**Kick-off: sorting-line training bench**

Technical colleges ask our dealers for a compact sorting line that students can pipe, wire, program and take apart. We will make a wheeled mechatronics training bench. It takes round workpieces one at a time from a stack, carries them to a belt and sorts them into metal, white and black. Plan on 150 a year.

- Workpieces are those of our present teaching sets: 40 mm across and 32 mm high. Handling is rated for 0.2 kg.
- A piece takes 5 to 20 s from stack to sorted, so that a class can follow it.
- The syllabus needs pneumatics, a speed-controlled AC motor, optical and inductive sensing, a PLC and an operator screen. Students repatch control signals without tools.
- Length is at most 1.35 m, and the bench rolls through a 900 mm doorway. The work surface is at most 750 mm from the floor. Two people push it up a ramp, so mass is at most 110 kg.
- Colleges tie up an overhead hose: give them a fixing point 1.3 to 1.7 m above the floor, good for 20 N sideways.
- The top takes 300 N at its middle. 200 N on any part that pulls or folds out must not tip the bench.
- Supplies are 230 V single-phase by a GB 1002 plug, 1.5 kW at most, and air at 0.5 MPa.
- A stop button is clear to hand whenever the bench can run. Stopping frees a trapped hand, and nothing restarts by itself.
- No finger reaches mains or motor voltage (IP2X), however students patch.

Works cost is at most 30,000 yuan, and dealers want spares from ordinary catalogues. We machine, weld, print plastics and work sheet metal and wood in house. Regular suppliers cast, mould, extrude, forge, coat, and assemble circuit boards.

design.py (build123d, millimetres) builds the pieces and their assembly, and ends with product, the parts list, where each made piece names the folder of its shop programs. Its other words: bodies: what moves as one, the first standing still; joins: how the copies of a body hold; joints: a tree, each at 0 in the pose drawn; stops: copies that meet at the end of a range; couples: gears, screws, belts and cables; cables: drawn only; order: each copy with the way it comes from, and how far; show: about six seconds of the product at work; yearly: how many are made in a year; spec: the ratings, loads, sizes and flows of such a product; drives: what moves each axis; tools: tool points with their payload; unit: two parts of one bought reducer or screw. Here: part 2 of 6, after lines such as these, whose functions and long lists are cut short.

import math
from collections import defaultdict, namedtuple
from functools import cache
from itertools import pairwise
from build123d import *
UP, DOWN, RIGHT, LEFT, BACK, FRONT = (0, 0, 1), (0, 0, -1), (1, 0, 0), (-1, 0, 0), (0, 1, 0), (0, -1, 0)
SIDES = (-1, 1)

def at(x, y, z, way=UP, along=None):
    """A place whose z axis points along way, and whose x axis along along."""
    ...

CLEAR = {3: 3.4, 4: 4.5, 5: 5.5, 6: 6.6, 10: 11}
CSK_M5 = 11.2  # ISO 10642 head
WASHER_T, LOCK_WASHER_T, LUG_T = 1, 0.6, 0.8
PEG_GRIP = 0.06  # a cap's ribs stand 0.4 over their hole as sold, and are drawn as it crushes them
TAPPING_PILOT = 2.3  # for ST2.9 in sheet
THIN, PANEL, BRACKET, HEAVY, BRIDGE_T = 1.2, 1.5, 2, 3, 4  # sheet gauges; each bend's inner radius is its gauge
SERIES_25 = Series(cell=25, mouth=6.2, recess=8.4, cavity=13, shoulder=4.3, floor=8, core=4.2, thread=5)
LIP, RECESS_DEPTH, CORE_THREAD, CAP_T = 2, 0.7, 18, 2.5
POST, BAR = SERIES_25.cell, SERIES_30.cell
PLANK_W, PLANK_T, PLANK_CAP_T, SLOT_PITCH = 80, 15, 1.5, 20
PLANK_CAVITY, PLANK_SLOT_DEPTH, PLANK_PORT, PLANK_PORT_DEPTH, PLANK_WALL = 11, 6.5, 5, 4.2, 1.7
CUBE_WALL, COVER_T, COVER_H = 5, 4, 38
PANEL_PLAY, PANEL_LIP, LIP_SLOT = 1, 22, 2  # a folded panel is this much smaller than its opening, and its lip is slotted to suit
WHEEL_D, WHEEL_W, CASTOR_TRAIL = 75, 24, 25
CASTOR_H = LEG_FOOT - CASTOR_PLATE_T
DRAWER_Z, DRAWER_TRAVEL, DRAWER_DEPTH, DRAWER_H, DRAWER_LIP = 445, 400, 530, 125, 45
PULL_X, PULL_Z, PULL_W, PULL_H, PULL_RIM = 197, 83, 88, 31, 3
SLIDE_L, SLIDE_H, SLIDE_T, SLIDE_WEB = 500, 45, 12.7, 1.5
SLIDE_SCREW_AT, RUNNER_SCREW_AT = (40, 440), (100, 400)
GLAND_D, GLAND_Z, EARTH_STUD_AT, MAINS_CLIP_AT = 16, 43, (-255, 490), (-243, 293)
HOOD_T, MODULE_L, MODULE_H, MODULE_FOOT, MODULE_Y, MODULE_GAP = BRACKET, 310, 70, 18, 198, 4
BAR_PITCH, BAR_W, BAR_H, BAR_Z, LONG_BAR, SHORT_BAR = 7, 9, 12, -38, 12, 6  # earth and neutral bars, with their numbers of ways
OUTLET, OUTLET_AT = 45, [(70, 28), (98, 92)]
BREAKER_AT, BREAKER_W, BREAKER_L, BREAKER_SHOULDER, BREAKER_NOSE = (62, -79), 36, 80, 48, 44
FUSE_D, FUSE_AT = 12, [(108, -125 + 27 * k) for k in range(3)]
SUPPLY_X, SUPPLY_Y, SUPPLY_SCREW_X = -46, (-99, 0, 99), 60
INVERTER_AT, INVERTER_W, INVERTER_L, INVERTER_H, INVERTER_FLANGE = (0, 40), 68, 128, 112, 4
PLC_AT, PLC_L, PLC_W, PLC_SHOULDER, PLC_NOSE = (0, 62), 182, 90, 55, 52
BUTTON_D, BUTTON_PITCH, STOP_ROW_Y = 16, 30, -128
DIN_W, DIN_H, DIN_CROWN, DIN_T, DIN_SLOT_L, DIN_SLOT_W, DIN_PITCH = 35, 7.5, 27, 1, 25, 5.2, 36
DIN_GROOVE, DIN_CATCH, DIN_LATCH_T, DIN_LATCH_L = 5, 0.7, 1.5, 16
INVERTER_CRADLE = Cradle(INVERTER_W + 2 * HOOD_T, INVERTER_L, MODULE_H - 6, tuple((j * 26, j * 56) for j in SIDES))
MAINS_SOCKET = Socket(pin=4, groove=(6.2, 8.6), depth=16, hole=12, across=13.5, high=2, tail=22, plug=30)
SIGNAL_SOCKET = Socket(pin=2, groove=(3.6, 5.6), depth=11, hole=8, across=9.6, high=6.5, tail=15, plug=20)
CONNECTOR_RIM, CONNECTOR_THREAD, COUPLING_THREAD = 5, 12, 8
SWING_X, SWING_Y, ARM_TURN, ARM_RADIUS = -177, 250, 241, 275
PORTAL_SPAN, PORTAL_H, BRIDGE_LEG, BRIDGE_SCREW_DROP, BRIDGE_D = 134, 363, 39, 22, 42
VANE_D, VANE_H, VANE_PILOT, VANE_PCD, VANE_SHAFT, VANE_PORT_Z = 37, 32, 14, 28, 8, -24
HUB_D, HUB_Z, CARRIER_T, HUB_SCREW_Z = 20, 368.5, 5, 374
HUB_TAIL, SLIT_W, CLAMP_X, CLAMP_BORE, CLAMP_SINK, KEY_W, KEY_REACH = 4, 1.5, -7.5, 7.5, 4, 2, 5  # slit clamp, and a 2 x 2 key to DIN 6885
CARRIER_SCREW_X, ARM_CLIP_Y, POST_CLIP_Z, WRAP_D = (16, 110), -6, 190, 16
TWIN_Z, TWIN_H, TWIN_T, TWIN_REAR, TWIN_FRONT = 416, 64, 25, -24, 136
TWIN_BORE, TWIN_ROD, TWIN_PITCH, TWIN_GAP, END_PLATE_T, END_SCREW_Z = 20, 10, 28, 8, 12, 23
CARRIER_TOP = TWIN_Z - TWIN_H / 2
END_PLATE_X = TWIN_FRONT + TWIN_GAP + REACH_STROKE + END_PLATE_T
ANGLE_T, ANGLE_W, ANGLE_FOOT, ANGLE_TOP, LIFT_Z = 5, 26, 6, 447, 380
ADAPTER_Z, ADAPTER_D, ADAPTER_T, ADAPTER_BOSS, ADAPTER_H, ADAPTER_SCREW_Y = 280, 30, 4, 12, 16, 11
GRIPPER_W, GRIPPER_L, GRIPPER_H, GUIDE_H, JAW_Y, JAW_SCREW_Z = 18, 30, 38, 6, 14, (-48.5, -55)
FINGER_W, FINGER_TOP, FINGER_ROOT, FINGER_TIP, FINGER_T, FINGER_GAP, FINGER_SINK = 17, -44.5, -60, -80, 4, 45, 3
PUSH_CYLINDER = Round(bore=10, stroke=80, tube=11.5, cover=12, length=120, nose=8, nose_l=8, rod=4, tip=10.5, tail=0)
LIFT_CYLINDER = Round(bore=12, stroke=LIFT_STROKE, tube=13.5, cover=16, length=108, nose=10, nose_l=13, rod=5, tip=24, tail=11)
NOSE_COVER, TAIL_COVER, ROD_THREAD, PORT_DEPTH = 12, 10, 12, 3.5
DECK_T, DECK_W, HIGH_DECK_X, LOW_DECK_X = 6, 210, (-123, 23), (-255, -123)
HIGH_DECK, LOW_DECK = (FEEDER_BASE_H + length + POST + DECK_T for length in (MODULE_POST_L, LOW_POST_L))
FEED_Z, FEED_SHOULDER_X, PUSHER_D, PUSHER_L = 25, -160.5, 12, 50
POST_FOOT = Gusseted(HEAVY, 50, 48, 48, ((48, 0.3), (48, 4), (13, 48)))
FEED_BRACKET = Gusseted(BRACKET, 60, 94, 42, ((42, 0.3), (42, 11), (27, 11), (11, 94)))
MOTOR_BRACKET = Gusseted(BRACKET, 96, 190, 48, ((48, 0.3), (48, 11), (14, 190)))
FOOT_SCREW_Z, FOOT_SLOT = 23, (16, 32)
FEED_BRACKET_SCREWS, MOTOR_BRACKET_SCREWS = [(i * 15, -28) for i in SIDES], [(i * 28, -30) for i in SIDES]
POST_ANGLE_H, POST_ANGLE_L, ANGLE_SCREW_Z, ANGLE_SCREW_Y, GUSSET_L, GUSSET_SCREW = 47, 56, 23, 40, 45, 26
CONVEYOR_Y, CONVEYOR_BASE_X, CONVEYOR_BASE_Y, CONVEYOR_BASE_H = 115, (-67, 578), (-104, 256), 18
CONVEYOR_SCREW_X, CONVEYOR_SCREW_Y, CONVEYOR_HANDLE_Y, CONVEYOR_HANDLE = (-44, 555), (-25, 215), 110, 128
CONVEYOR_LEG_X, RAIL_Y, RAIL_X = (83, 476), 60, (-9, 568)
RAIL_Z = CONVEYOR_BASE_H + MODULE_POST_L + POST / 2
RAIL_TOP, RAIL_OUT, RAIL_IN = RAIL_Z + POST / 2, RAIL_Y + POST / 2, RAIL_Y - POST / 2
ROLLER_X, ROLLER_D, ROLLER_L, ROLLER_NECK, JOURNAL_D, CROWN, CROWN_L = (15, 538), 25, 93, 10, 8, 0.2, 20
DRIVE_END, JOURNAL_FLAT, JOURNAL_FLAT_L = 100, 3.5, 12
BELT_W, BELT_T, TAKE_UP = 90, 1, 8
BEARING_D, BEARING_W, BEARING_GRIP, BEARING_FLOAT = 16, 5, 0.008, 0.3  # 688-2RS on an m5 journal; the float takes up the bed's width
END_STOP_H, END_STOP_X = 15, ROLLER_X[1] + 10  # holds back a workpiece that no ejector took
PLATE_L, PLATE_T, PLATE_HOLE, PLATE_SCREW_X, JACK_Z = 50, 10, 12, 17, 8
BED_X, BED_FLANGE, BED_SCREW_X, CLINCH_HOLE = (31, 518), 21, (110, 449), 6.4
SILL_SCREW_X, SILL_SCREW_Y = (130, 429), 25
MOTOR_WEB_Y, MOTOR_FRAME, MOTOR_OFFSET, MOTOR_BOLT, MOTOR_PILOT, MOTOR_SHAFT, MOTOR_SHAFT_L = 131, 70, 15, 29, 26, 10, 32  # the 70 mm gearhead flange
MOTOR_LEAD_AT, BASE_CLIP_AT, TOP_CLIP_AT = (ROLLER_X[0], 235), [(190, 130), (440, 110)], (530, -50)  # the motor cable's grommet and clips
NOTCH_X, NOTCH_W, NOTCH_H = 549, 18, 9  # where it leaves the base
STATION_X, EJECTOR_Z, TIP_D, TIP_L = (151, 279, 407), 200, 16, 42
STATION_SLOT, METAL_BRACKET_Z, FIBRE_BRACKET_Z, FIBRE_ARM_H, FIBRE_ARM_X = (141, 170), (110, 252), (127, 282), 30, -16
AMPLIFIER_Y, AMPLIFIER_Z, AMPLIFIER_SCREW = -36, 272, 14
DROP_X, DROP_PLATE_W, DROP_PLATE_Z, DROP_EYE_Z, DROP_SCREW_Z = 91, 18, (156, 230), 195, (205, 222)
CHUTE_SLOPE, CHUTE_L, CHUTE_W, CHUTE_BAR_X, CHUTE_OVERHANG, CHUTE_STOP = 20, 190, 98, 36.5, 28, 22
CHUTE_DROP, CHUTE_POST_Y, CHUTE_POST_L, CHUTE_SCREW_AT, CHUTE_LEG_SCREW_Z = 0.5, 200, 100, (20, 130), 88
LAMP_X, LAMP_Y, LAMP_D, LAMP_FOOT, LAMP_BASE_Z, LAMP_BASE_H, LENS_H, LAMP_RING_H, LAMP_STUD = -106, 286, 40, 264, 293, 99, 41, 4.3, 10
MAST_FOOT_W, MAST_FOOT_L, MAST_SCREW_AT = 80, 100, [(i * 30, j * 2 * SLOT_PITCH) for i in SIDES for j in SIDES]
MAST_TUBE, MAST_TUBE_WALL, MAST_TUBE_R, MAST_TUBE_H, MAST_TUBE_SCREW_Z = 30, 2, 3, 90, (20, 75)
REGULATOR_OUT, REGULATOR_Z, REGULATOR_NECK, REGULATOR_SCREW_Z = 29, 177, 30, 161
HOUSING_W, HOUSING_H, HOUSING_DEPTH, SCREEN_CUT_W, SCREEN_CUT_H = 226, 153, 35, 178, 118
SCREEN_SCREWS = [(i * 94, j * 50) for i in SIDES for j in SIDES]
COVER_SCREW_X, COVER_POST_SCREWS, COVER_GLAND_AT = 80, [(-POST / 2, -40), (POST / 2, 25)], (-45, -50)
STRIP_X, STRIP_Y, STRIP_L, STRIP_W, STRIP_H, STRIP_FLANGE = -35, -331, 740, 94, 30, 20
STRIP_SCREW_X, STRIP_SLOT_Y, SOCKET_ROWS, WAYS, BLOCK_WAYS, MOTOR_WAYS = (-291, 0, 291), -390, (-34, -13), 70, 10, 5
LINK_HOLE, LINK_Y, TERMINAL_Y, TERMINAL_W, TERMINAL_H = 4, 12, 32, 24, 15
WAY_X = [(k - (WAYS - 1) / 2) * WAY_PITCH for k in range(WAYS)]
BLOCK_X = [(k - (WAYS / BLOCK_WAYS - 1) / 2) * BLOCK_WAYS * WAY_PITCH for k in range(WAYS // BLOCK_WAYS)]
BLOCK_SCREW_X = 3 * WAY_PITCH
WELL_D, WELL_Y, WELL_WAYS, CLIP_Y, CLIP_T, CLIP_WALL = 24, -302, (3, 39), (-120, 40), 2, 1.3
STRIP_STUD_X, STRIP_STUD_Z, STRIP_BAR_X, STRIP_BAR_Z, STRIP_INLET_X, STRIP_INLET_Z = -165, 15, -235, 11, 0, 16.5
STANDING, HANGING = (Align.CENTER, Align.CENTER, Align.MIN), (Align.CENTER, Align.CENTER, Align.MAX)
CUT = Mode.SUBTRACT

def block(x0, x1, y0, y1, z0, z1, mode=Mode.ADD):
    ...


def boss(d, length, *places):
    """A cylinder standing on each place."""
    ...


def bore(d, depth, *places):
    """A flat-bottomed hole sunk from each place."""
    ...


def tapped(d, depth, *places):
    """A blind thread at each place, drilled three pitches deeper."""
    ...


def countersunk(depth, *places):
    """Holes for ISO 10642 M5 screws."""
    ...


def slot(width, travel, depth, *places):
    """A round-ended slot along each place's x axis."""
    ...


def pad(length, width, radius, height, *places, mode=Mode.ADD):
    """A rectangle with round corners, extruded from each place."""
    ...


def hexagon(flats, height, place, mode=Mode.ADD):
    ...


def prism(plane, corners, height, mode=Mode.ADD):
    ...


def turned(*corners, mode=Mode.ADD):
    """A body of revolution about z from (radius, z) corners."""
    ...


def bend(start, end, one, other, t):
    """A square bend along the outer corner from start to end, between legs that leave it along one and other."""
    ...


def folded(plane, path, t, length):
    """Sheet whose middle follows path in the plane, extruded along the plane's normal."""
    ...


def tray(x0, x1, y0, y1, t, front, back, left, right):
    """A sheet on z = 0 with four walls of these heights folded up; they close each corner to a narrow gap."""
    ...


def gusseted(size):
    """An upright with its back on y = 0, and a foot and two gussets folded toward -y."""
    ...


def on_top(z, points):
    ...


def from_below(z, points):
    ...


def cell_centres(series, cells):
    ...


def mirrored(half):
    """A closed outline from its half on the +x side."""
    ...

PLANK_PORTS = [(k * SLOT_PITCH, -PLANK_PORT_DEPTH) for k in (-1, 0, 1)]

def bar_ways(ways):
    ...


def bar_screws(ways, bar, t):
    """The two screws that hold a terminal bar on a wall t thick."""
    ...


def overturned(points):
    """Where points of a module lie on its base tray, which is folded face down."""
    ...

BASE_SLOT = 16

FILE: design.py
PUSHER_OUTLINE = [(PUSHER_D / 2 - 0.5, 0), (PUSHER_D / 2, 0.5), (PUSHER_D / 2, PUSHER_L - 0.5), (PUSHER_D / 2 - 0.5, PUSHER_L)]
TIP_OUTLINE = [(4.5, 0), (5, 0.5), (5, TIP_L - 15), (TIP_D / 2, TIP_L - 12), (TIP_D / 2, TIP_L - 0.5), (TIP_D / 2 - 0.5, TIP_L)]


@cache
def make_pusher():
    """Pushes the lowest workpiece into the nest; the next one rests on it until it withdraws."""
    with BuildPart() as part:
        turned((0, 0), *PUSHER_OUTLINE, (0, PUSHER_L))
        tapped(4, ROD_THREAD, at(0, 0, 0, DOWN))
    return part.part


FEED_AXIS_Z = HIGH_DECK + FEED_Z - LOW_DECK


@cache
def make_feed_bracket():
    with BuildPart() as part:
        gusseted(FEED_BRACKET)
        bore(PUSH_CYLINDER.nose + 0.3, BRACKET, at(0, 0, FEED_AXIS_Z, BACK))
        bore(CLEAR[5], BRACKET, *on_top(BRACKET, FEED_BRACKET_SCREWS))
    return part.part


# ---------------------------------------------------------------- portal and arm

@cache
def make_post_angle():
    t = HEAVY
    with BuildPart() as part:
        folded(Plane.YZ.offset(-POST / 2), [(-POST_ANGLE_L, t / 2), (-t / 2, t / 2), (-t / 2, POST_ANGLE_H)], t, POST)
        slot(CLEAR[5], 22, t, at(0, 0, 26, BACK, UP), at(0, -33, t, UP, BACK))
    return part.part


@cache
def make_mast_foot():
    with BuildPart() as part:
        pad(MAST_FOOT_W, MAST_FOOT_L, 4, DECK_T, at(0, 0, 0))
        bore(CLEAR[5], DECK_T, *on_top(DECK_T, MAST_SCREW_AT))
    return part.part


MAST_PLAY = (MAST_TUBE - POST) / 2 - MAST_TUBE_WALL
MAST_TUBE_AT = (MAST_PLAY, -MAST_PLAY)
MAST_TUBE_SCREWS = [at(*(Vector(way) * (POST / 2 + MAST_TUBE_WALL) + Vector(0, 0, z)), way, UP) for way in (BACK, LEFT) for z in MAST_TUBE_SCREW_Z]


@cache
def make_mast_socket():
    """A square tube that is welded on the foot; four screws draw the mast into its rear left corner."""
    inside = MAST_TUBE - 2 * MAST_TUBE_WALL
    with BuildPart() as part:
        pad(MAST_TUBE, MAST_TUBE, MAST_TUBE_R, MAST_TUBE_H, at(*MAST_TUBE_AT, 0))
        pad(inside, inside, MAST_TUBE_R - MAST_TUBE_WALL, MAST_TUBE_H, at(*MAST_TUBE_AT, 0), mode=CUT)
        bore(CLEAR[5], MAST_TUBE_WALL, *MAST_TUBE_SCREWS)
    return part.part


GUSSET_SCREWS = [at(GUSSET_SCREW, BRACKET, POST / 2, BACK, RIGHT), at(BRACKET, GUSSET_SCREW, POST / 2, RIGHT, BACK)]


@cache
def make_gusset():
    """A triangle on z = 0 with a flange on each of its legs."""
    t, tip = BRACKET, 11
    with BuildPart() as part:
        prism(Plane.XY, [(2 * t, 2 * t), (GUSSET_L, 2 * t), (GUSSET_L, tip), (tip, GUSSET_L), (2 * t, GUSSET_L)], t)
        bend((2 * t, 0, 0), (GUSSET_L, 0, 0), BACK, UP, t)
        bend((0, 2 * t, 0), (0, GUSSET_L, 0), RIGHT, UP, t)
        block(2 * t, GUSSET_L, 0, t, 2 * t, POST)
        block(0, t, 2 * t, GUSSET_L, 2 * t, POST)
        bore(CLEAR[5], t, *GUSSET_SCREWS)
    return part.part


BRIDGE_HALF = (PORTAL_SPAN - POST) / 2
BRIDGE_SCREWS = [at(i * (BRIDGE_HALF - BRIDGE_T), 0, -BRIDGE_SCREW_DROP, (-i, 0, 0), UP) for i in SIDES]
VANE_SCREW_AT = [(VANE_PCD / 2 * math.cos(math.radians(a)), VANE_PCD / 2 * math.sin(math.radians(a))) for a in (90, 210, 330)]


@cache
def make_bridge():
    t, leg = BRIDGE_T, BRIDGE_HALF - BRIDGE_T / 2
    with BuildPart() as part:
        folded(Plane.XZ.offset(-POST / 2), [(-leg, -BRIDGE_LEG), (-leg, -t / 2), (leg, -t / 2), (leg, -BRIDGE_LEG)], t, POST)
        boss(BRIDGE_D, t, at(0, 0, -t))
        bore(VANE_PILOT + 0.3, t, at(0, 0, 0))
        bore(CLEAR[3], t, *on_top(0, VANE_SCREW_AT))
        bore(CLEAR[5], t, *BRIDGE_SCREWS)
    return part.part


HUB_H = CARRIER_TOP - HUB_Z
HUB_SCREW = at(CLAMP_X, -HUB_D / 2, HUB_SCREW_Z - CARRIER_TOP, FRONT)
CARRIER_SCREW_AT = [(x, 0) for x in CARRIER_SCREW_X]


@cache
def make_carrier():
    """The twin-rod cylinder lies on z = 0; the hub hangs under its tail, keyed to the swing shaft and drawn shut on it across a slit."""
    with BuildPart() as part:
        with BuildSketch() as outline:
            with Locations(((TWIN_REAR + TWIN_FRONT) / 2, 0)):
                RectangleRounded(TWIN_FRONT - TWIN_REAR, TWIN_T, 1)
        extrude(amount=-CARRIER_T)
        with BuildSketch():
            with Locations((-HUB_TAIL / 2, 0)):
                SlotCenterToCenter(HUB_TAIL, HUB_D)
        extrude(amount=-HUB_H)
        bore(VANE_SHAFT, HUB_H, at(0, 0, 0))
        with Locations(at(0, 0, -HUB_H, DOWN)):
            Cone(VANE_SHAFT / 2, VANE_SHAFT / 2 + 0.3, 0.3, align=HANGING, mode=CUT)
        bore(CLEAR[4], CARRIER_T, *on_top(0, CARRIER_SCREW_AT))
        block(0, KEY_REACH, -KEY_W / 2, KEY_W / 2, -HUB_H, 0, CUT)
        block(TWIN_REAR, 0, -SLIT_W / 2, SLIT_W / 2, -HUB_H, 0, CUT)
        bore(CLAMP_BORE, CLAMP_SINK, HUB_SCREW)
        bore(CLEAR[4], HUB_D / 2, HUB_SCREW)
        bore(4, HUB_D, HUB_SCREW)
    return part.part


ANGLE_REACH, ANGLE_H = ARM_RADIUS - END_PLATE_X, ANGLE_TOP - LIFT_Z
ANGLE_SCREWS = [at(ANGLE_T, 0, TWIN_Z - LIFT_Z + k * END_SCREW_Z, RIGHT) for k in SIDES]
ANGLE_NOSE = at(ANGLE_REACH, 0, 0)


@cache
def make_lift_angle():
    """Its back lies on the end plate (x = 0), and the lift cylinder stands on z = 0."""
    with BuildPart() as part:
        with BuildSketch(Plane.XZ) as outline:
            Polygon((0, -ANGLE_FOOT), (ANGLE_REACH + 11, -ANGLE_FOOT), (ANGLE_REACH + 11, 0), (ANGLE_T, 0), (ANGLE_T, ANGLE_H), (0, ANGLE_H), align=None)
            fillet(outline.vertices().sort_by_distance((ANGLE_T, 0))[0], 5.5)
        extrude(amount=ANGLE_W / 2, both=True)
        bore(CLEAR[5], ANGLE_T, *ANGLE_SCREWS)
        bore(LIFT_CYLINDER.nose + 0.2, ANGLE_FOOT, ANGLE_NOSE)
    return part.part


ADAPTER_OUTLINE = [(ADAPTER_BOSS / 2 - 0.5, ADAPTER_H), (ADAPTER_BOSS / 2, ADAPTER_H - 0.5), (ADAPTER_BOSS / 2, ADAPTER_T), (ADAPTER_D / 2 - 0.5, ADAPTER_T), (ADAPTER_D / 2, ADAPTER_T - 0.5), (ADAPTER_D / 2, 0)]
ADAPTER_SCREW_AT = [(0, j * ADAPTER_SCREW_Y) for j in SIDES]


@cache
def make_gripper_adapter():
    with BuildPart() as part:
        turned((0, ADAPTER_H), *ADAPTER_OUTLINE, (0, 0))
        bore(LIFT_CYLINDER.rod, ADAPTER_H, at(0, 0, ADAPTER_H))
        bore(CLEAR[3], ADAPTER_T, *on_top(ADAPTER_T, ADAPTER_SCREW_AT))
    return part.part


FINGER_OUT = FINGER_GAP / 2 + FINGER_T
FINGER_SCREWS = [at(0, FINGER_OUT, z, BACK) for z in JAW_SCREW_Z]


@cache
def make_finger():
    """In the gripper's frame: a root on the jaw, and a blade with a lead-in that passes over the workpiece."""
    inner = FINGER_GAP / 2
    with BuildPart() as part:
        with BuildSketch(Plane.YZ) as outline:
            Polygon((JAW_Y, FINGER_TOP), (JAW_Y, FINGER_ROOT), (inner, FINGER_ROOT), (inner, FINGER_TIP + 2), (inner + 1, FINGER_TIP), (FINGER_OUT, FINGER_TIP), (FINGER_OUT, FINGER_TOP), align=None)
            fillet(outline.vertices().sort_by_distance((inner, FINGER_ROOT))[0], 5.5)
        extrude(amount=FINGER_W / 2, both=True)
        bore(CLEAR[3], FINGER_OUT - JAW_Y, *FINGER_SCREWS)
        bore(5.7, FINGER_SINK, *FINGER_SCREWS)
    return part.part


LAMP_AT_POST = (LAMP_X - SWING_X - PORTAL_SPAN / 2, LAMP_Y - SWING_Y - POST / 2)
LAMP_SCREW = at(0, HEAVY, -30, BACK, UP)


@cache
def make_lamp_bracket():
    t = HEAVY
    with BuildPart() as part:
        folded(Plane.YZ.offset(-POST / 2), [(t / 2, -42), (t / 2, -t / 2), (LAMP_AT_POST[1] + 10, -t / 2)], t, POST)
        bore(LAMP_STUD + 0.3, t, at(*LAMP_AT_POST, 0))
        bore(CLEAR[5], t, LAMP_SCREW)
    return part.part


# ---------------------------------------------------------------- conveyor

CONVEYOR_LEG_AT = [(x, j * RAIL_Y) for x in CONVEYOR_LEG_X for j in SIDES]
CHUTE_POST_AT = [(x, CHUTE_POST_Y) for x in STATION_X]
LONG_SILL_SCREW_AT = [(x, j * RAIL_Y) for x in SILL_SCREW_X for j in SIDES]
CROSS_SILL_SCREW_AT = [(x, j * SILL_SCREW_Y) for x in CONVEYOR_LEG_X for j in SIDES]
MOTOR_BRACKET_SCREW_AT = [(ROLLER_X[0] - x, MOTOR_WEB_Y - y) for x, y in MOTOR_BRACKET_SCREWS]
CONVEYOR_HANDLE_AT = [(x, CONVEYOR_HANDLE_Y + j * CONVEYOR_HANDLE / 2) for x in CONVEYOR_SCREW_X for j in SIDES]
CONVEYOR_SCREW_AT = [(x, y) for x in CONVEYOR_SCREW_X for y in CONVEYOR_SCREW_Y]


@cache
def make_conveyor_base():
    with BuildPart() as part:
        tray(*CONVEYOR_BASE_X, -CONVEYOR_BASE_Y[1], -CONVEYOR_BASE_Y[0], BRACKET, *[CONVEYOR_BASE_H] * 4)
        bore(CLEAR[5], BRACKET, *on_top(BRACKET, overturned(CONVEYOR_LEG_AT + CHUTE_POST_AT + LONG_SILL_SCREW_AT + CROSS_SILL_SCREW_AT + MOTOR_BRACKET_SCREW_AT)))
        bore(CLEAR[4], BRACKET, *on_top(BRACKET, overturned(CONVEYOR_HANDLE_AT)))
        bore(GLAND_D, BRACKET, *on_top(BRACKET, overturned([MOTOR_LEAD_AT])))
        bore(CLINCH_HOLE, BRACKET, *on_top(BRACKET, overturned(BASE_CLIP_AT)))
        pad(NOTCH_W, 2 * NOTCH_H, 3, -BRACKET, at(NOTCH_X, -CONVEYOR_BASE_Y[0], CONVEYOR_BASE_H, BACK), mode=CUT)
        slot(CLEAR[5], BASE_SLOT, BRACKET, *(at(x, y, BRACKET, UP, BACK) for x, y in overturned(CONVEYOR_SCREW_AT)))
    return part.part


BED_NUTS = [at(x, j * (RAIL_IN - PANEL), -POST / 2, (0, -j, 0)) for j in SIDES for x in BED_SCREW_X]


@cache
def make_slider_bed():
    t, wall = PANEL, RAIL_IN - PANEL / 2
    with BuildPart() as part:
        folded(Plane.YZ.offset(BED_X[0]), [(-wall, -BED_FLANGE), (-wall, -t / 2), (wall, -t / 2), (wall, -BED_FLANGE)], t, BED_X[1] - BED_X[0])
        bore(CLINCH_HOLE, t, *BED_NUTS)
    return part.part


JOURNAL_END = RAIL_OUT + PLATE_T
NECK_END = RAIL_OUT + 1


def roller_end(end, crown):
    """Half a roller from its middle outward: drum, neck through the rail, journal for a 688 bearing, and an end that the bearing slips over."""
    drum, neck, seat_end = ROLLER_D / 2, ROLLER_NECK / 2, NECK_END + BEARING_W
    journal, relieved = (JOURNAL_D + BEARING_GRIP) / 2, JOURNAL_D / 2 - 0.01
    rim = [(drum, ROLLER_L / 2 - CROWN_L), (drum - crown, ROLLER_L / 2 - 0.5)] if crown else [(drum, ROLLER_L / 2 - 0.5)]
    return [*rim, (drum - crown - 0.5, ROLLER_L / 2), (neck, ROLLER_L / 2), (neck, NECK_END), (journal, NECK_END), (journal, seat_end),
            (relieved, seat_end + 0.5), (relieved, end - 0.5), (relieved - 0.5, end)]


@cache
def make_head_roller():
    with BuildPart() as part:
        turned((0, -JOURNAL_END), *((r, -z) for r, z in reversed(roller_end(JOURNAL_END, CROWN))), *roller_end(DRIVE_END, CROWN), (0, DRIVE_END))
        block(JOURNAL_FLAT, JOURNAL_D, -JOURNAL_D, JOURNAL_D, DRIVE_END - JOURNAL_FLAT_L, DRIVE_END, CUT)
    return part.part


@cache
def make_tail_roller():
    with BuildPart() as part:
        turned((0, -JOURNAL_END), *((r, -z) for r, z in reversed(roller_end(JOURNAL_END, 0))), *roller_end(JOURNAL_END, 0), (0, JOURNAL_END))
    return part.part


BEARING_SEAT_DEPTH = NECK_END - RAIL_OUT + BEARING_W + BEARING_FLOAT
PLATE_SCREWS = [at(i * PLATE_SCREW_X, 0, PLATE_T) for i in SIDES]
JACK_HOLE, JACK_THREAD = at(PLATE_L / 2, JACK_Z, PLATE_T / 2, RIGHT), 14


@cache
def make_bearing_plate():
    """Lies on the rail with z = 0; the seat is H7, a slip fit for a 688 bearing's outer ring."""
    with BuildPart() as part:
        with BuildSketch():
            RectangleRounded(PLATE_L, POST, 1)
        extrude(amount=PLATE_T)
        bore(PLATE_HOLE, PLATE_T, at(0, 0, PLATE_T))
        bore(BEARING_D, BEARING_SEAT_DEPTH, at(0, 0, 0, DOWN))
        with Locations(at(0, 0, 0, DOWN)):
            Cone(BEARING_D / 2, BEARING_D / 2 + 0.5, 0.5, align=HANGING, mode=CUT)
        countersunk(PLATE_T, *PLATE_SCREWS)
        tapped(4, JACK_THREAD, JACK_HOLE)
    return part.part


TAIL_SCREWS = [at(HEAVY, j * RAIL_Y, 0, RIGHT) for j in SIDES]
TAIL_JACKS = [at(HEAVY, j * (RAIL_OUT + PLATE_T / 2), -j * JACK_Z, RIGHT) for j in SIDES]


@cache
def make_tail_plate():
    """Lies on the ends of both rails (x = 0); its jack screws draw the bearing plates back, and its lip closes the belt's end."""
    t, half, lip = HEAVY, RAIL_OUT + PLATE_T + 1.5, POST / 2 + BELT_T + END_STOP_H
    with BuildPart() as part:
        folded(Plane.XZ.offset(-half), [(t / 2, -POST / 2 - 2), (t / 2, lip), (END_STOP_X - RAIL_X[1], lip)], t, 2 * half)
        bore(CLEAR[5], t, *TAIL_SCREWS)
        bore(CLEAR[4], t, *TAIL_JACKS)
    return part.part


MOTOR_AXIS_Z = RAIL_Z - CONVEYOR_BASE_H
MOTOR_BOLT_AT = [(i * MOTOR_BOLT, j * MOTOR_BOLT - MOTOR_OFFSET) for i in SIDES for j in SIDES]
MOTOR_BRACKET_STUD = at(BRACKET - MOTOR_BRACKET.width / 2, -24, 40, RIGHT, UP)  # for its earth


@cache
def make_motor_bracket():
    with BuildPart() as part:
        gusseted(MOTOR_BRACKET)
        bore(MOTOR_PILOT + 6, BRACKET, at(0, 0, MOTOR_AXIS_Z, BACK))
        slot(CLEAR[5], 6, BRACKET, *(at(x, 0, MOTOR_AXIS_Z + z + 2, BACK, UP) for x, z in MOTOR_BOLT_AT))
        bore(CLEAR[5], BRACKET, *on_top(BRACKET, MOTOR_BRACKET_SCREWS), MOTOR_BRACKET_STUD)
    return part.part


def station_holes():
    """The slot for the screw into the front rail, and the hole for the ejector's nose."""
    slot(CLEAR[5], STATION_SLOT[1] - STATION_SLOT[0], HEAVY, at(0, 0, sum(STATION_SLOT) / 2, BACK, UP))
    bore(PUSH_CYLINDER.nose + 0.3, HEAVY, at(0, 0, EJECTOR_Z, BACK))


@cache
def make_metal_station():
    """Carries the first ejector, and the inductive sensor over the belt."""
    t, (low, high) = HEAVY, METAL_BRACKET_Z
    with BuildPart() as part:
        folded(Plane.YZ.offset(-POST / 2), [(-t / 2, low), (-t / 2, high - t / 2), (RAIL_OUT + 14, high - t / 2)], t, POST)
        station_holes()
        bore(12.3, t, at(0, RAIL_OUT, high))
    return part.part

FIBRE_SHELF_Z = FIBRE_BRACKET_Z[1] - FIBRE_ARM_H
AMPLIFIER_SCREWS = [at(FIBRE_ARM_X, RAIL_OUT + AMPLIFIER_Y + j * AMPLIFIER_SCREW, AMPLIFIER_Z, LEFT) for j in SIDES]


@cache
def make_fibre_station():
    """Carries an ejector; its arm holds the amplifier, and the fibre head over the belt."""
    t, x, (low, high) = HEAVY, FIBRE_ARM_X, FIBRE_BRACKET_Z
    root, near, far, elbow = EJECTOR_Z + 10, RAIL_OUT - 12, RAIL_OUT + 12, FIBRE_SHELF_Z + 2 * t
    with BuildPart() as part:
        block(x + 2 * t, POST / 2, -t, 0, low, high)
        bend((x, -t, root), (x, -t, high), RIGHT, BACK, t)
        prism(Plane.YZ.offset(x), [(t, root), (12, root), (12, elbow), (far, elbow), (far, high), (t, high)], t)
        bend((x, near, FIBRE_SHELF_Z), (x, far, FIBRE_SHELF_Z), RIGHT, UP, t)
        block(x + 2 * t, 9, near, far, FIBRE_SHELF_Z, FIBRE_SHELF_Z + t)
        station_holes()
        bore(6.3, t, at(0, RAIL_OUT, FIBRE_SHELF_Z + t))
        bore(3, t, *AMPLIFIER_SCREWS)
    return part.part


@cache
def make_ejector_tip():
    with BuildPart() as part:
        turned((0, 0), *TIP_OUTLINE, (0, TIP_L))
        tapped(4, ROD_THREAD, at(0, 0, 0, DOWN))
    return part.part


DROP_SCREW_AT = [(-3, z) for z in DROP_SCREW_Z]


@cache
def make_drop_plate():
    """Holds the sensor that sees a workpiece as the belt takes it from the gripper; it slides along the rail."""
    with BuildPart() as part:
        with BuildSketch():
            with Locations((0, sum(DROP_PLATE_Z) / 2)):
                RectangleRounded(DROP_PLATE_W, DROP_PLATE_Z[1] - DROP_PLATE_Z[0], 1)
            with Locations((0, RAIL_Z), (0, DROP_EYE_Z)):
                Circle(CLEAR[5] / 2, mode=CUT)
            with Locations(*DROP_SCREW_AT):
                Circle(CLEAR[3] / 2, mode=CUT)
        extrude(amount=BRACKET)
    return part.part


CHUTE_SCREWS = [[at(i * CHUTE_BAR_X, y, -BRACKET, DOWN, BACK) for i in SIDES] for y in CHUTE_SCREW_AT]


@cache
def make_chute_floor():
    """Coated with PTFE, so that a workpiece slides: friction 0.15 against a slope of 0.36."""
    t = BRACKET
    with BuildPart() as part:
        folded(Plane.YZ.offset(-CHUTE_W / 2), [(0, -t / 2), (CHUTE_L, -t / 2), (CHUTE_L, CHUTE_STOP)], t, CHUTE_W)
        bore(CLEAR[5], t, *CHUTE_SCREWS[0], *CHUTE_SCREWS[1])
    return part.part


CHUTE_SEAT = Pos(0, RAIL_OUT + 1, RAIL_TOP - CHUTE_DROP) * Rot(-CHUTE_SLOPE, 0, 0)  # the upper edge of a chute's floor
CHUTE_LEG_SCREW = CHUTE_SEAT.inverse() * at(0, CHUTE_POST_Y + POST / 2 + BRACKET, CHUTE_LEG_SCREW_Z, BACK, UP)


@cache
def make_chute_bracket():
    """In the chute's frame: a strap under the floor, and a leg down the back of the post."""
    t, slope = BRACKET, math.radians(CHUTE_SLOPE)
    middle = -1.5 * t
    knee = (CHUTE_POST_Y + POST / 2 + t / 2 - CHUTE_SEAT.position.Y - middle * math.sin(slope)) / math.cos(slope)
    start, leg = CHUTE_SCREW_AT[1] - 12, 50
    with BuildPart() as part:
        folded(Plane.YZ.offset(-POST / 2), [(start, middle), (knee, middle), (knee + leg * math.sin(slope), middle - leg * math.cos(slope))], t, POST)
        block(-CHUTE_W / 2, CHUTE_W / 2, start, start + 22, -2 * t, -t)
        bore(CLEAR[5], t, *(screw * Pos(0, 0, t) for screw in CHUTE_SCREWS[1]), CHUTE_LEG_SCREW)
    return part.part


# ---------------------------------------------------------------- stands and socket strip

FOOT_POST_SCREWS = [at(i * POST / 2, -HEAVY, FOOT_SCREW_Z, FRONT, UP) for i in SIDES]


@cache
def make_post_foot():
    with BuildPart() as part:
        gusseted(POST_FOOT)
        slot(CLEAR[5], POST + 1, HEAVY, at(0, -HEAVY, FOOT_SCREW_Z, FRONT))
        slot(CLEAR[5], FOOT_SLOT[1] - FOOT_SLOT[0], HEAVY, *(at(i * POST / 2, -sum(FOOT_SLOT) / 2, HEAVY, UP, BACK) for i in SIDES))
    return part.part


REGULATOR_SCREWS = [at(i * POST / 2, -BRACKET, REGULATOR_SCREW_Z, FRONT, UP) for i in SIDES]


@cache
def make_regulator_bracket():
    t, half = BRACKET, 21
    with BuildPart() as part:
        folded(Plane.YZ.offset(-half), [(-t / 2, REGULATOR_SCREW_Z - 10), (-t / 2, REGULATOR_Z + t / 2), (-REGULATOR_OUT, REGULATOR_Z + t / 2)], t, 2 * half)
        boss(2 * half, t, at(0, -REGULATOR_OUT, REGULATOR_Z))
        bore(REGULATOR_NECK + 0.5, t, at(0, -REGULATOR_OUT, REGULATOR_Z + t))
        bore(CLEAR[5], t, *REGULATOR_SCREWS)
    return part.part


COVER_SCREWS = [at(i * COVER_SCREW_X, -HOUSING_H / 2, HOUSING_DEPTH - 10, FRONT) for i in SIDES]


@cache
def make_screen_housing():
    """Its face lies on z = 0."""
    with BuildPart() as part:
        tray(-HOUSING_W / 2, HOUSING_W / 2, -HOUSING_H / 2, HOUSING_H / 2, PANEL, *[HOUSING_DEPTH] * 4)
        pad(SCREEN_CUT_W, SCREEN_CUT_H, 2, PANEL, at(0, 0, 0), mode=CUT)
        bore(CLEAR[3], PANEL, *on_top(PANEL, SCREEN_SCREWS), *COVER_SCREWS)
    return part.part


@cache
def make_screen_cover():
    """In the housing's frame: screwed to the post; the housing slips over it with play, and is screwed to the lower flange."""
    t, low, half = PANEL, 1.5 * PANEL - HOUSING_H / 2, HOUSING_W / 2 - PANEL - PANEL_PLAY / 2
    high = -low - PANEL_PLAY
    with BuildPart() as part:
        folded(Plane.YZ.offset(-half), [(low, HOUSING_DEPTH - 17), (low, HOUSING_DEPTH - t / 2), (high, HOUSING_DEPTH - t / 2), (high, HOUSING_DEPTH - 17)], t, 2 * half)
        bore(TAPPING_PILOT, 2 * t, *COVER_SCREWS)
        bore(CLEAR[5], t, *on_top(HOUSING_DEPTH, COVER_POST_SCREWS))
        bore(GLAND_D, t, at(*COVER_GLAND_AT, HOUSING_DEPTH))
    return part.part


STRIP_SOCKET_AT = [(x, SOCKET_ROWS[k % 2]) for k, x in enumerate(WAY_X)]
BLOCK_SCREW_AT = [(x + i * BLOCK_SCREW_X, TERMINAL_Y) for x in BLOCK_X for i in SIDES]
STRIP_SCREW_AT = [(x, STRIP_SLOT_Y - STRIP_Y) for x in STRIP_SCREW_X]
STRIP_STUD = at(STRIP_STUD_X, PANEL - STRIP_W / 2, STRIP_STUD_Z, BACK)
STRIP_BAR, STRIP_INLET = at(STRIP_BAR_X, PANEL - STRIP_W / 2, STRIP_BAR_Z, BACK), at(STRIP_INLET_X, -STRIP_W / 2, STRIP_INLET_Z, FRONT)


@cache
def make_strip_housing():
    """Folded face down; the long wall at +y ends in the flange that is screwed to the top."""
    t, x, y = PANEL, STRIP_L / 2, STRIP_W / 2
    with BuildPart() as part:
        tray(-x, x, -y, y, t, STRIP_H, STRIP_H - 2 * t, STRIP_H, STRIP_H)
        bend((t + 0.2 - x, y - t, STRIP_H), (x - t - 0.2, y - t, STRIP_H), BACK, DOWN, t)
        block(t + 0.2 - x, x - t - 0.2, y + t, y + STRIP_FLANGE, STRIP_H - t, STRIP_H)
        bore(MAINS_SOCKET.hole, t, *on_top(t, overturned(STRIP_SOCKET_AT[:MOTOR_WAYS])))
        bore(SIGNAL_SOCKET.hole, t, *on_top(t, overturned(STRIP_SOCKET_AT[MOTOR_WAYS:])))
        bore(LINK_HOLE, t, *on_top(t, [(way, -LINK_Y) for way in WAY_X]))
        bore(TAPPING_PILOT, t, *on_top(t, overturned(BLOCK_SCREW_AT)))
        bore(CLEAR[5], t, *on_top(STRIP_H, overturned(STRIP_SCREW_AT)))
        bore(CLEAR[5], t, STRIP_STUD)
        bore(CLEAR[4], t, *bar_screws(LONG_BAR, STRIP_BAR, t))
        bore(GLAND_D, t, STRIP_INLET)
    return part.part


# ---------------------------------------------------------------- standard parts

CAP_HEAD = {3: (5.5, 2.5), 4: (7, 3), 5: (8.5, 4), 6: (10, 5)}  # across, key
BUTTON_HEAD = {3: (5.7, 2), 4: (7.6, 2.5), 5: (9.5, 3), 6: (10.5, 4)}
NUT_FLATS = {4: 7, 5: 8, 6: 10, 8: 13, 10: 16, 12: 18, 16: 24}


def shank(d, length):
    lead = min(0.12 * d, 0.6)
    return [(0, -length), (d / 2 - lead, -length), (d / 2, lead - length)]


@cache
def make_cap_screw(d, length):
    across, key = CAP_HEAD[d]
    with BuildPart() as part:
        turned(*shank(d, length), (d / 2, 0), (across / 2, 0), (across / 2, 0.9 * d), (across / 2 - 0.1 * d, d), (0, d))
        hexagon(key, -0.55 * d, at(0, 0, d), CUT)
    return part.part


@cache
def make_button_screw(d, length):
    (across, key), high = BUTTON_HEAD[d], 0.55 * d
    with BuildPart() as part:
        turned(*shank(d, length), (d / 2, 0), (across / 2, 0), (across / 2, 0.15 * high), (0.45 * across, 0.4 * high), (0.35 * across, 0.75 * high), (0.21 * across, high), (0, high))
        hexagon(key, -0.6 * high, at(0, 0, high), CUT)
    return part.part


@cache
def make_sunk_screw(length):
    with BuildPart() as part:
        turned(*shank(5, length), (2.5, 2.5 - CSK_M5 / 2), (CSK_M5 / 2, 0), (0, 0))
        hexagon(3, -2.2, at(0, 0, 0), CUT)
    return part.part


@cache
def make_pan_screw(d, length, pointed=False):
    across, high = 1.88 * d, 0.82 * d
    tip = [(0, -length), (0.1 * d, -length), (d / 2, 0.8 * d - length)] if pointed else shank(d, length)
    with BuildPart() as part:
        turned(*tip, (d / 2, 0), (across / 2, 0), (across / 2, 0.5 * high), (0.32 * across, high), (0, high))
        with Locations(at(0, 0, high), at(0, 0, high, UP, BACK)):
            Box(0.85 * d, 0.22 * d, 0.5 * high, align=HANGING, mode=CUT)
    return part.part


@cache
def make_set_screw(d, length):
    with BuildPart() as part:
        turned(*shank(d, length), (d / 2, 0), (0, 0))
        hexagon(d / 2, -0.39 * length, at(0, 0, 0), CUT)
    return part.part


@cache
def make_nut(d, height):
    flats = NUT_FLATS[d]
    edge = 0.062 * flats
    with BuildPart() as part:
        hexagon(flats, height, at(0, 0, 0))
        turned((d / 2, 0), (flats / 2, 0), (0.59 * flats, edge), (0.59 * flats, height - edge), (flats / 2, height), (d / 2, height), mode=Mode.INTERSECT)
    return part.part


@cache
def make_lock_nut(d, height):
    """A nut with a nylon insert in its collar."""
    flats = NUT_FLATS[d]
    with BuildPart() as part:
        add(make_nut(d, height))
        turned((d / 2, height), (0.47 * flats, height), (0.4 * flats, height + 0.3 * d), (d / 2, height + 0.3 * d))
    return part.part


@cache
def make_ring(inside, outside, height):
    with BuildPart() as part:
        turned((inside / 2, 0), (outside / 2, 0), (outside / 2, height), (inside / 2, height))
    return part.part


@cache
def make_clinch_nut():
    with BuildPart() as part:
        turned((2.5, -0.9), (CLINCH_HOLE / 2, -0.9), (CLINCH_HOLE / 2, 0), (4.35, 0), (4.35, 2), (2.5, 2))
    return part.part


LUG_MOUTH = (10, 0, 12)


@cache
def make_earth_lug():
    """A crimp ring for M5, its barrel bent up."""
    with BuildPart() as part:
        boss(9.5, LUG_T, at(0, 0, 0))
        block(0, LUG_MOUTH[0], -2, 2, 0, LUG_T)
        boss(5, LUG_MOUTH[2], at(*LUG_MOUTH, DOWN))
        bore(3.4, 8, at(*LUG_MOUTH))
        bore(5.3, LUG_T, at(0, 0, LUG_T))
    return part.part


@cache
def make_lock_washer(across):
    with BuildPart() as part:
        with BuildSketch():
            Circle(across / 2)
            with PolarLocations(across / 2, 8):
                Rectangle(2.4, 1.4, mode=CUT)
            Circle(2.65, mode=CUT)
        extrude(amount=LOCK_WASHER_T)
    return part.part


@cache
def make_gland():
    with BuildPart() as part:
        turned((0, -8), (8, -8), (8, 0), (7.6, 0), (7.6, 5.5), (10.6, 5.5), (10.6, 19), (10, 20), (7.6, 25), (0, 25))
        hexagon(19, 3.5, at(0, 0, 0))
        bore(10.2, 33, at(0, 0, 25))
    return part.part


@cache
def make_grommet(hole, t):
    r = hole / 2
    with BuildPart() as part:
        turned((r - 2, 2), (r + 2, 2), (r + 2, 0), (r, 0), (r, -t), (r + 1, -t), (r, -t - 2), (r - 2, -t - 2))
    return part.part


def clip_eye(d):
    """Where a cable of this size lies in its clip."""
    return d / 2 + 6.5, 0, d / 2 + CLIP_WALL


@cache
def make_clip(d):
    """A P-clip on z = 0, with its screw at the origin; the cable runs along y."""
    x, _, z = clip_eye(d)
    with BuildPart() as part:
        block(-6, x, -5, 5, 0, CLIP_T)
        boss(d + 2 * CLIP_WALL - 0.2, 10, at(x, -5, z, BACK))
        bore(d, 10, at(x, 5, z, BACK))
        bore(CLEAR[5], CLIP_T, at(0, 0, CLIP_T))
    return part.part


NUT_NECK, NUT_DEPTH = 0.5, 5.4


@cache
def make_slot_nut(series, sprung=False):
    """A hammer nut under a slot that runs along x; the profile's face is z = 0.

    Two square corners of its neck jam in the slot's mouth after a quarter turn.
    """
    width, length = series.mouth - 0.4, series.cavity - 2.6
    with BuildPart() as part:
        with BuildSketch(Plane.XY.offset(-NUT_DEPTH)):
            Circle(length / 2)
            Rectangle(width, length, mode=Mode.INTERSECT)
        extrude(amount=NUT_DEPTH - LIP)  # its shoulders are serrated to cut the anodising
        with BuildSketch(Plane.XY.offset(-LIP)):
            Circle(width / 2)
            with Locations(*((-i * width / 4, i * width / 4) for i in SIDES)):
                Rectangle(width / 2, width / 2)
        extrude(amount=LIP - NUT_NECK)
        bore(5, NUT_DEPTH, at(0, 0, 0))
        if sprung:  # seated on the slot's floor, the spring keeps the nut where it is put
            turned((2.55, -NUT_DEPTH), (2.8, -NUT_DEPTH), (2.8, -series.floor), (2.55, -series.floor))
    return part.part


@cache
def make_strip(series, length):
    """Lies flush in a slot that runs along x; its barbs catch under the lips."""
    top, leg, t = series.recess / 2 - 0.1, series.mouth / 2, RECESS_DEPTH
    with BuildPart() as part:
        prism(Plane.YZ, mirrored([(leg - t, -t), (leg - t, -LIP - 0.9), (leg - 0.2, -LIP - 0.9), (leg + 0.35, -LIP), (leg, -LIP), (leg, -t), (top, -t), (top, 0)]), length)
    return part.part


def pegs(hole, length, *places):
    """Pegs with three ribs each, which grip in holes of this size."""
    boss(hole - 0.6, length, *places)
    boss(hole + PEG_GRIP, length / 6, *(place * Pos(0, 0, k * length / 4) for place in places for k in (1, 2, 3)))


@cache
def make_end_cap(cells):
    with BuildPart() as part:
        pad(cells * POST, POST, 1.5, CAP_T, at(0, 0, 0))
        chamfer(part.edges().group_by(Axis.Z)[-1], 0.8)
        pegs(SERIES_25.core, 6, *from_below(0, [(x, 0) for x in cell_centres(SERIES_25, cells)]))
    return part.part


@cache
def make_plank_cap():
    with BuildPart() as part:
        pad(PLANK_W - 0.2, PLANK_T, 0.8, PLANK_CAP_T, at(0, -PLANK_T / 2, 0))
        pegs(PLANK_PORT, 6, *from_below(0, PLANK_PORTS[::2]))
    return part.part


CUBE_BORE, CUBE_WAYS = 11.5, (RIGHT, BACK, DOWN)


@cache
def make_corner_cube():
    with BuildPart() as part:
        Box(BAR, BAR, BAR)
        faces = [at(*(-BAR / 2 * Vector(way)), tuple(-Vector(way))) for way in CUBE_WAYS]
        bore(CUBE_BORE, BAR - CUBE_WALL, *faces)
        bore(CLEAR[6], BAR, *faces)
    return part.part


@cache
def make_corner_cover():
    half, out = BAR / 2, BAR / 2 + COVER_T
    with BuildPart() as part:
        with BuildSketch(Plane.XY.offset(half - COVER_H)) as outline:
            Polygon((-out, -out), (half, -out), (half, -half), (-half, -half), (-half, half), (-out, half), align=None)
            fillet(outline.vertices().sort_by_distance((-out, -out))[0], 3)
        extrude(amount=COVER_H)
        pegs(CUBE_BORE, 6, at(0, -half, 0, BACK))
    return part.part


@cache
def make_handle(span):
    high, wire = 17, 6
    with BuildPart() as part:
        with BuildLine(Plane.XZ) as bow:
            FilletPolyline((-span / 2, 0), (-span / 2, high), (span / 2, high), (span / 2, 0), radius=8)
        with BuildSketch(Plane((-span / 2, 0, 0))):
            Circle(wire / 2)
        sweep(path=bow.line)
        bore(4, 8, *from_below(0, [(i * span / 2, 0) for i in SIDES]))
    return part.part


# ---------------------------------------------------------------- bought units: castors, drawer, modules

AXLE = (0, -CASTOR_TRAIL, WHEEL_D / 2)


@cache
def make_castor_stem():
    with BuildPart() as part:
        turned((0, CASTOR_H - 15), (9, CASTOR_H - 15), (9, CASTOR_H - 13.05), (6, CASTOR_H - 13.05), (6, CASTOR_H - 8), (22, CASTOR_H - 8), (22, CASTOR_H - 2), (19, CASTOR_H),
               (5, CASTOR_H), (5, CASTOR_H + 18), (0, CASTOR_H + 18))
    return part.part


@cache
def make_castor_fork(braked):
    crown, half = CASTOR_H - 8, WHEEL_W / 2 + 0.1
    with BuildPart() as part:
        boss(46, 5, at(0, 0, crown - 5))
        for x in (-half - 3, half):
            prism(Plane.YZ.offset(x), [(-20, crown - 1), (16, crown - 1), (12, 66), (-16, 30), (-24, 26), (-33, 30), (-36, 44), (-34, 72)], 3)
        boss(8, 2 * half, at(-half, *AXLE[1:], RIGHT))
        for i in SIDES:
            hexagon(13, 5, at(i * (half + 3), *AXLE[1:], (i, 0, 0)))
        if braked:
            prism(Plane.YZ.offset(-half - 3), [(-16, crown - 1), (-24, crown - 1), (-60, 78), (-62, 68), (-56, 68), (-40, 78), (-16, crown - 6)], 2 * half + 6)
            prism(Plane.YZ.offset(-half - 6), [(-57, 77), (-70, 73), (-90, 61), (-88, 57), (-69, 68), (-57, 71)], 2 * half + 12)
            boss(2, 2 * half + 4, *(at(-half - 2, -74 - 5 * k, 70.3 - 3 * k, RIGHT) for k in range(3)))
            block(-8, 8, -52, -38, 81, crown, CUT)
            boss(5, 1.2, *(at(i * (half + 3), -27, 74, (i, 0, 0)) for i in SIDES))
        bore(12.1, 5, at(0, 0, crown))
    return part.part


@cache
def make_castor_wheel():
    r, half = WHEEL_D / 2, WHEEL_W / 2
    with BuildPart() as part:
        with BuildSketch(Plane.XZ) as section:
            Polygon(*((x, k * z) for k in SIDES for x, z in [(4.05, half), (9, half), (11, half - 3), (r - 15, half - 3), (r - 13, half), (r, half)][::-k]), align=None)
            fillet(section.vertices().group_by(Axis.X)[-1], 7)
        revolve(axis=Axis.Z)
    return part.part


@cache
def make_slide_channel():
    """Lies on the rail with x = 0, and runs along y."""
    half, lug = SLIDE_H / 2, SLIDE_L - DRAWER_TRAVEL - 13
    with BuildPart() as part:
        block(0, 10, 0, SLIDE_L + 3, -half, half)
        block(SLIDE_WEB, 10, 0, SLIDE_L, -13.1, 13.1, CUT)
        block(4.9, 8.6, 0, SLIDE_L, -17.6, 17.6, CUT)
        block(SLIDE_WEB, 4.6, lug - 10, lug, 7, 12)
        bore(CLEAR[5], SLIDE_WEB, *(at(SLIDE_WEB, y, 0, RIGHT) for y in SLIDE_SCREW_AT))
    return part.part


@cache
def make_slide_runner():
    with BuildPart() as part:
        block(5, SLIDE_T, 0, SLIDE_L, -13, 13)
        block(5, 8.5, 0, SLIDE_L, -17.5, 17.5)
        block(2, 5, SLIDE_L - 13, SLIDE_L, 7, 12)
        bore(11, SLIDE_T - 5, *(at(SLIDE_T, y, 0, RIGHT) for y in SLIDE_SCREW_AT))
        bore(4, SLIDE_T - 5, *(at(SLIDE_T, y, 0, RIGHT) for y in RUNNER_SCREW_AT))
    return part.part


def barbs(width, t, length):
    """Two catches on a body that is pushed down through a sheet t thick."""
    for i in SIDES:
        prism(Plane.XZ.offset(-length / 2), [(i * (width / 2 - 0.5), -t), (i * (width / 2 + 0.7), -t), (i * (width / 2 - 0.5), -t - 7)], length)


@cache
def make_pull():
    wide, high = PULL_W - 2 * PULL_RIM, PULL_H - 2 * PULL_RIM
    with BuildPart() as part:
        pad(PULL_W, PULL_H, 1.5, 1.5, at(0, 0, 0))
        pad(wide, high, 1, -15, at(0, 0, 0))
        barbs(wide, THIN, 12)
        block(1.2 - wide / 2, wide / 2 - 1.2, 1.2 - high / 2, high / 2 - 1.2, -13.8, 0, CUT)
        block(1.2 - wide / 2, wide / 2 - 1.2, 1.2 - high / 2, 3, 0, 1.5, CUT)
    return part.part


# The three blades of a GB 1002 plug, seen on the outlet
BLADES, BLADE_T, BLADE_W, BLADE_L = [Pos(0, 10.3), *(Pos(i * 6.85, -3.95) * Rot(0, 0, i * 30) for i in SIDES)], 1.5, 6.4, 18
OUTLET_RIM, PLUG_T, PLUG_NECK = 3, 18, 27


@cache
def make_outlet():
    with BuildPart() as part:
        pad(OUTLET + 6, OUTLET + 6, 3, OUTLET_RIM, at(0, 0, 0))
        pad(OUTLET, OUTLET, 1, -24, at(0, 0, 0))
        barbs(OUTLET, HOOD_T, 12)
        block(1.2 - OUTLET / 2, OUTLET / 2 - 1.2, -20, 20, -24, -0.5, CUT)
        pad(28, 28, 3, -20, at(0, 3, 0))
        with Locations((0, 0, OUTLET_RIM)), Locations(*BLADES):
            Box(BLADE_T + 0.5, BLADE_W + 1.5, 2.5, align=HANGING, mode=CUT)
            Box(BLADE_T - 0.04, BLADE_W + 0.2, BLADE_L + 1, align=HANGING, mode=CUT)  # the contact springs pinch each blade
    return part.part


@cache
def make_din_rail(length):
    """Runs along x, with its back on z = 0."""
    side, brim = (DIN_CROWN - DIN_T) / 2, DIN_H - DIN_T / 2
    with BuildPart() as part:
        folded(Plane.YZ.offset(-length / 2), mirrored([(DIN_W / 2, brim), (side, brim), (side, DIN_T / 2)]), DIN_T, length)
        slot(DIN_SLOT_W, DIN_SLOT_L - DIN_SLOT_W, DIN_T, *(at(x + (DIN_PITCH - length) / 2, 0, DIN_T) for x in range(0, length, DIN_PITCH)))
    return part.part


def rail_groove(plane, length):
    """In a device's back: a fixed hook and a sprung latch catch under the rail's brims."""
    half, catch, under = DIN_W / 2 + 0.1, DIN_W / 2 - DIN_CATCH, DIN_GROOVE - DIN_T
    start = plane.offset(-length / 2)
    prism(start, mirrored([(half + 0.4, 0), (catch, under - 1), (catch, under), (half, under), (half, DIN_GROOVE)]), length, CUT)
    for near, far, low in ((catch, half, DIN_GROOVE), (half + DIN_LATCH_T, half + 2 * DIN_LATCH_T, 0)):
        prism(start, [(near, low), (far, low), (far, DIN_LATCH_L), (near, DIN_LATCH_L)], length, CUT)


@cache
def make_breaker():
    """Two modules wide to DIN 43880; its length lies along x, and its rail along y."""
    half, top = BREAKER_W / 2, BREAKER_SHOULDER + 16
    with BuildPart() as part:
        block(-BREAKER_L / 2, BREAKER_L / 2, -half, half, 0, BREAKER_SHOULDER)
        block(-BREAKER_NOSE / 2, BREAKER_NOSE / 2, -half, half, BREAKER_SHOULDER, top)
        block(-4, 4, -14, 14, top, top + 8)
        bore(7, 10, *on_top(BREAKER_SHOULDER, [(i * 32, j * 9) for i in SIDES for j in SIDES]))
        rail_groove(Plane.XZ, BREAKER_W)
    return part.part


@cache
def make_fuse_holder():
    with BuildPart() as part:
        turned((0, 12), (5.5, 12), (6, 3), (7.5, 3), (7.5, 0), (FUSE_D / 2, 0), (FUSE_D / 2, -12), (5, -12), (5, -26), (0, -26))
    return part.part


@cache
def make_supply():
    with BuildPart() as part:
        block(-80, 80, -48, 48, 0, 30)
        block(66, 80, -36, 36, 12, 30, CUT)
        with Locations((-8, 0, 30)), GridLocations(12, 0, 11, 1):
            Box(4, 70, 2, mode=CUT)
        bore(4, 6, *from_below(0, [(i * SUPPLY_SCREW_X, 0) for i in SIDES]))
    return part.part


@cache
def make_control(kind):
    """A 16 mm panel device: "button", "lamp", "selector", "buzzer" or "stop"."""
    heads = {"button": [(0, 9), (7.5, 9), (7.5, 6), (10, 6), (10, 0)], "lamp": [(0, 11), (5, 10), (8.5, 6), (10, 3), (10, 0)], "selector": [(0, 6), (10, 6), (10, 0)],
             "buzzer": [(0, 5), (7, 5), (7, 8), (10, 8), (10, 0)], "stop": [(0, 26), (10, 25), (16, 21), (16, 15), (8, 13), (8, 6), (12, 6), (12, 0)]}
    with BuildPart() as part:
        turned(*heads[kind], (BUTTON_D / 2, 0), (BUTTON_D / 2, -13), (7, -13), (7, -28), (0, -28))
        if kind == "selector":
            pad(18, 5, 2, 10, at(0, 0, 6))
    return part.part


@cache
def make_plc():
    with BuildPart() as part:
        Box(PLC_L, PLC_W, PLC_SHOULDER, align=STANDING)
        Box(PLC_L, PLC_NOSE, 72, align=STANDING)
        bore(5, 4, *on_top(PLC_SHOULDER, [((k - 9.5) * 8.4, j * 36) for k in range(20) for j in SIDES]))
        block(-80, -50, -12, 12, 71, 72, CUT)
        rail_groove(Plane.YZ, PLC_L)
    return part.part


@cache
def make_inverter():
    with BuildPart() as part:
        pad(INVERTER_W, INVERTER_L, 3, INVERTER_H, at(0, 0, 0))
        with Locations((0, 0, 24)), GridLocations(8, 0, 7, 1):
            Box(4, INVERTER_L, 26, mode=CUT)
        block(-24, 24, 32, 52, INVERTER_H - 1, INVERTER_H, CUT)
        boss(20, 7, at(-12, 10, INVERTER_H))
        boss(8, 1.5, *on_top(INVERTER_H, [(x, y) for x in (10, 22) for y in (4, 18)]))
        bore(11, INVERTER_H - INVERTER_FLANGE, *on_top(INVERTER_H, INVERTER_CRADLE.screws))  # wells down to the two mounting holes in its base
        bore(CLEAR[5], INVERTER_FLANGE, *on_top(INVERTER_FLANGE, INVERTER_CRADLE.screws))
    return part.part


@cache
def make_socket(size):
    """Snap-in safety socket: the plug's pin enters the bore, and its sleeve the groove round it."""
    s, floor = size, size.high - size.depth
    inner, outer, pin, body = s.groove[0] / 2, s.groove[1] / 2, s.pin / 2, s.hole / 2
    with BuildPart() as part:
        turned((pin, s.high), (inner, s.high), (inner, floor), (outer, floor), (outer, s.high), (s.across / 2 - 0.5, s.high), (s.across / 2, s.high - 0.5), (s.across / 2, 0),
               (body, 0), (body, 5 - s.tail), (3, 3 - s.tail), (3, -s.tail), (0, -s.tail), (0, floor - 1), (pin, floor - 1))
        barbs(s.hole - 0.4, HOOD_T, 2)
    return part.part


@cache
def make_patch_plug(size):
    """In the frame of the safety socket in which it stands; a rigid sleeve shrouds its pin."""
    s, tip, top = size, size.high - size.depth + 1, size.high + size.plug
    inner, outer, grip = s.groove[0] / 2 + 0.1, s.groove[1] / 2 - 0.1, s.hole / 2
    with BuildPart() as part:
        turned((0, tip), (s.pin / 2, tip), (s.pin / 2, s.high), (inner, s.high), (inner, tip), (outer, tip), (outer, s.high), (grip, s.high), (grip, top - 6), (grip / 2, top), (0, top))
    return part.part


@cache
def make_panel_socket(size):
    r, mouth = size.thread / 2, size.coupling / 2
    with BuildPart() as part:
        turned((0, -size.tail), (r - 2, -size.tail), (r - 2, -CONNECTOR_THREAD), (r, -CONNECTOR_THREAD), (r, 0), (r + 2, 0), (r + 2, CONNECTOR_RIM), (0, CONNECTOR_RIM))
        bore(size.coupling, COUPLING_THREAD + 1, at(0, 0, CONNECTOR_RIM))
        block(mouth - 3.5, mouth - 2, -0.7, 0.7, CONNECTOR_RIM - COUPLING_THREAD - 1, 0)  # the key
    return part.part


@cache
def make_cable_plug(size):
    """In its socket's frame."""
    r, nose, tip, end = size.across / 2, size.coupling / 2, CONNECTOR_RIM - COUPLING_THREAD, CONNECTOR_RIM + size.length
    with BuildPart() as part:
        turned((0, tip), (nose, tip), (nose, CONNECTOR_RIM), (r, CONNECTOR_RIM), (r, 16), (r - 1, 16), (r - 1, end - 12), (0.6 * r, end), (0, end))
        block(nose - 3.6, nose - 1.9, -0.8, 0.8, tip, 0.5, CUT)
    return part.part


@cache
def make_bar(ways):
    """Stands on its wall with z = 0; each way takes one wire, along y, under a screw of its own."""
    spots = [(x, 0) for x in bar_ways(ways)]
    with BuildPart() as part:
        Box((ways + 2) * BAR_PITCH, BAR_W, BAR_H, align=STANDING)
        boss(5, 2, *on_top(BAR_H, spots))
        bore(4.2, BAR_W, *(at(x, BAR_W / 2, BAR_H / 2, BACK) for x, _ in spots))
        bore(4, 8, *bar_screws(ways, Pos(), 0))
    return part.part
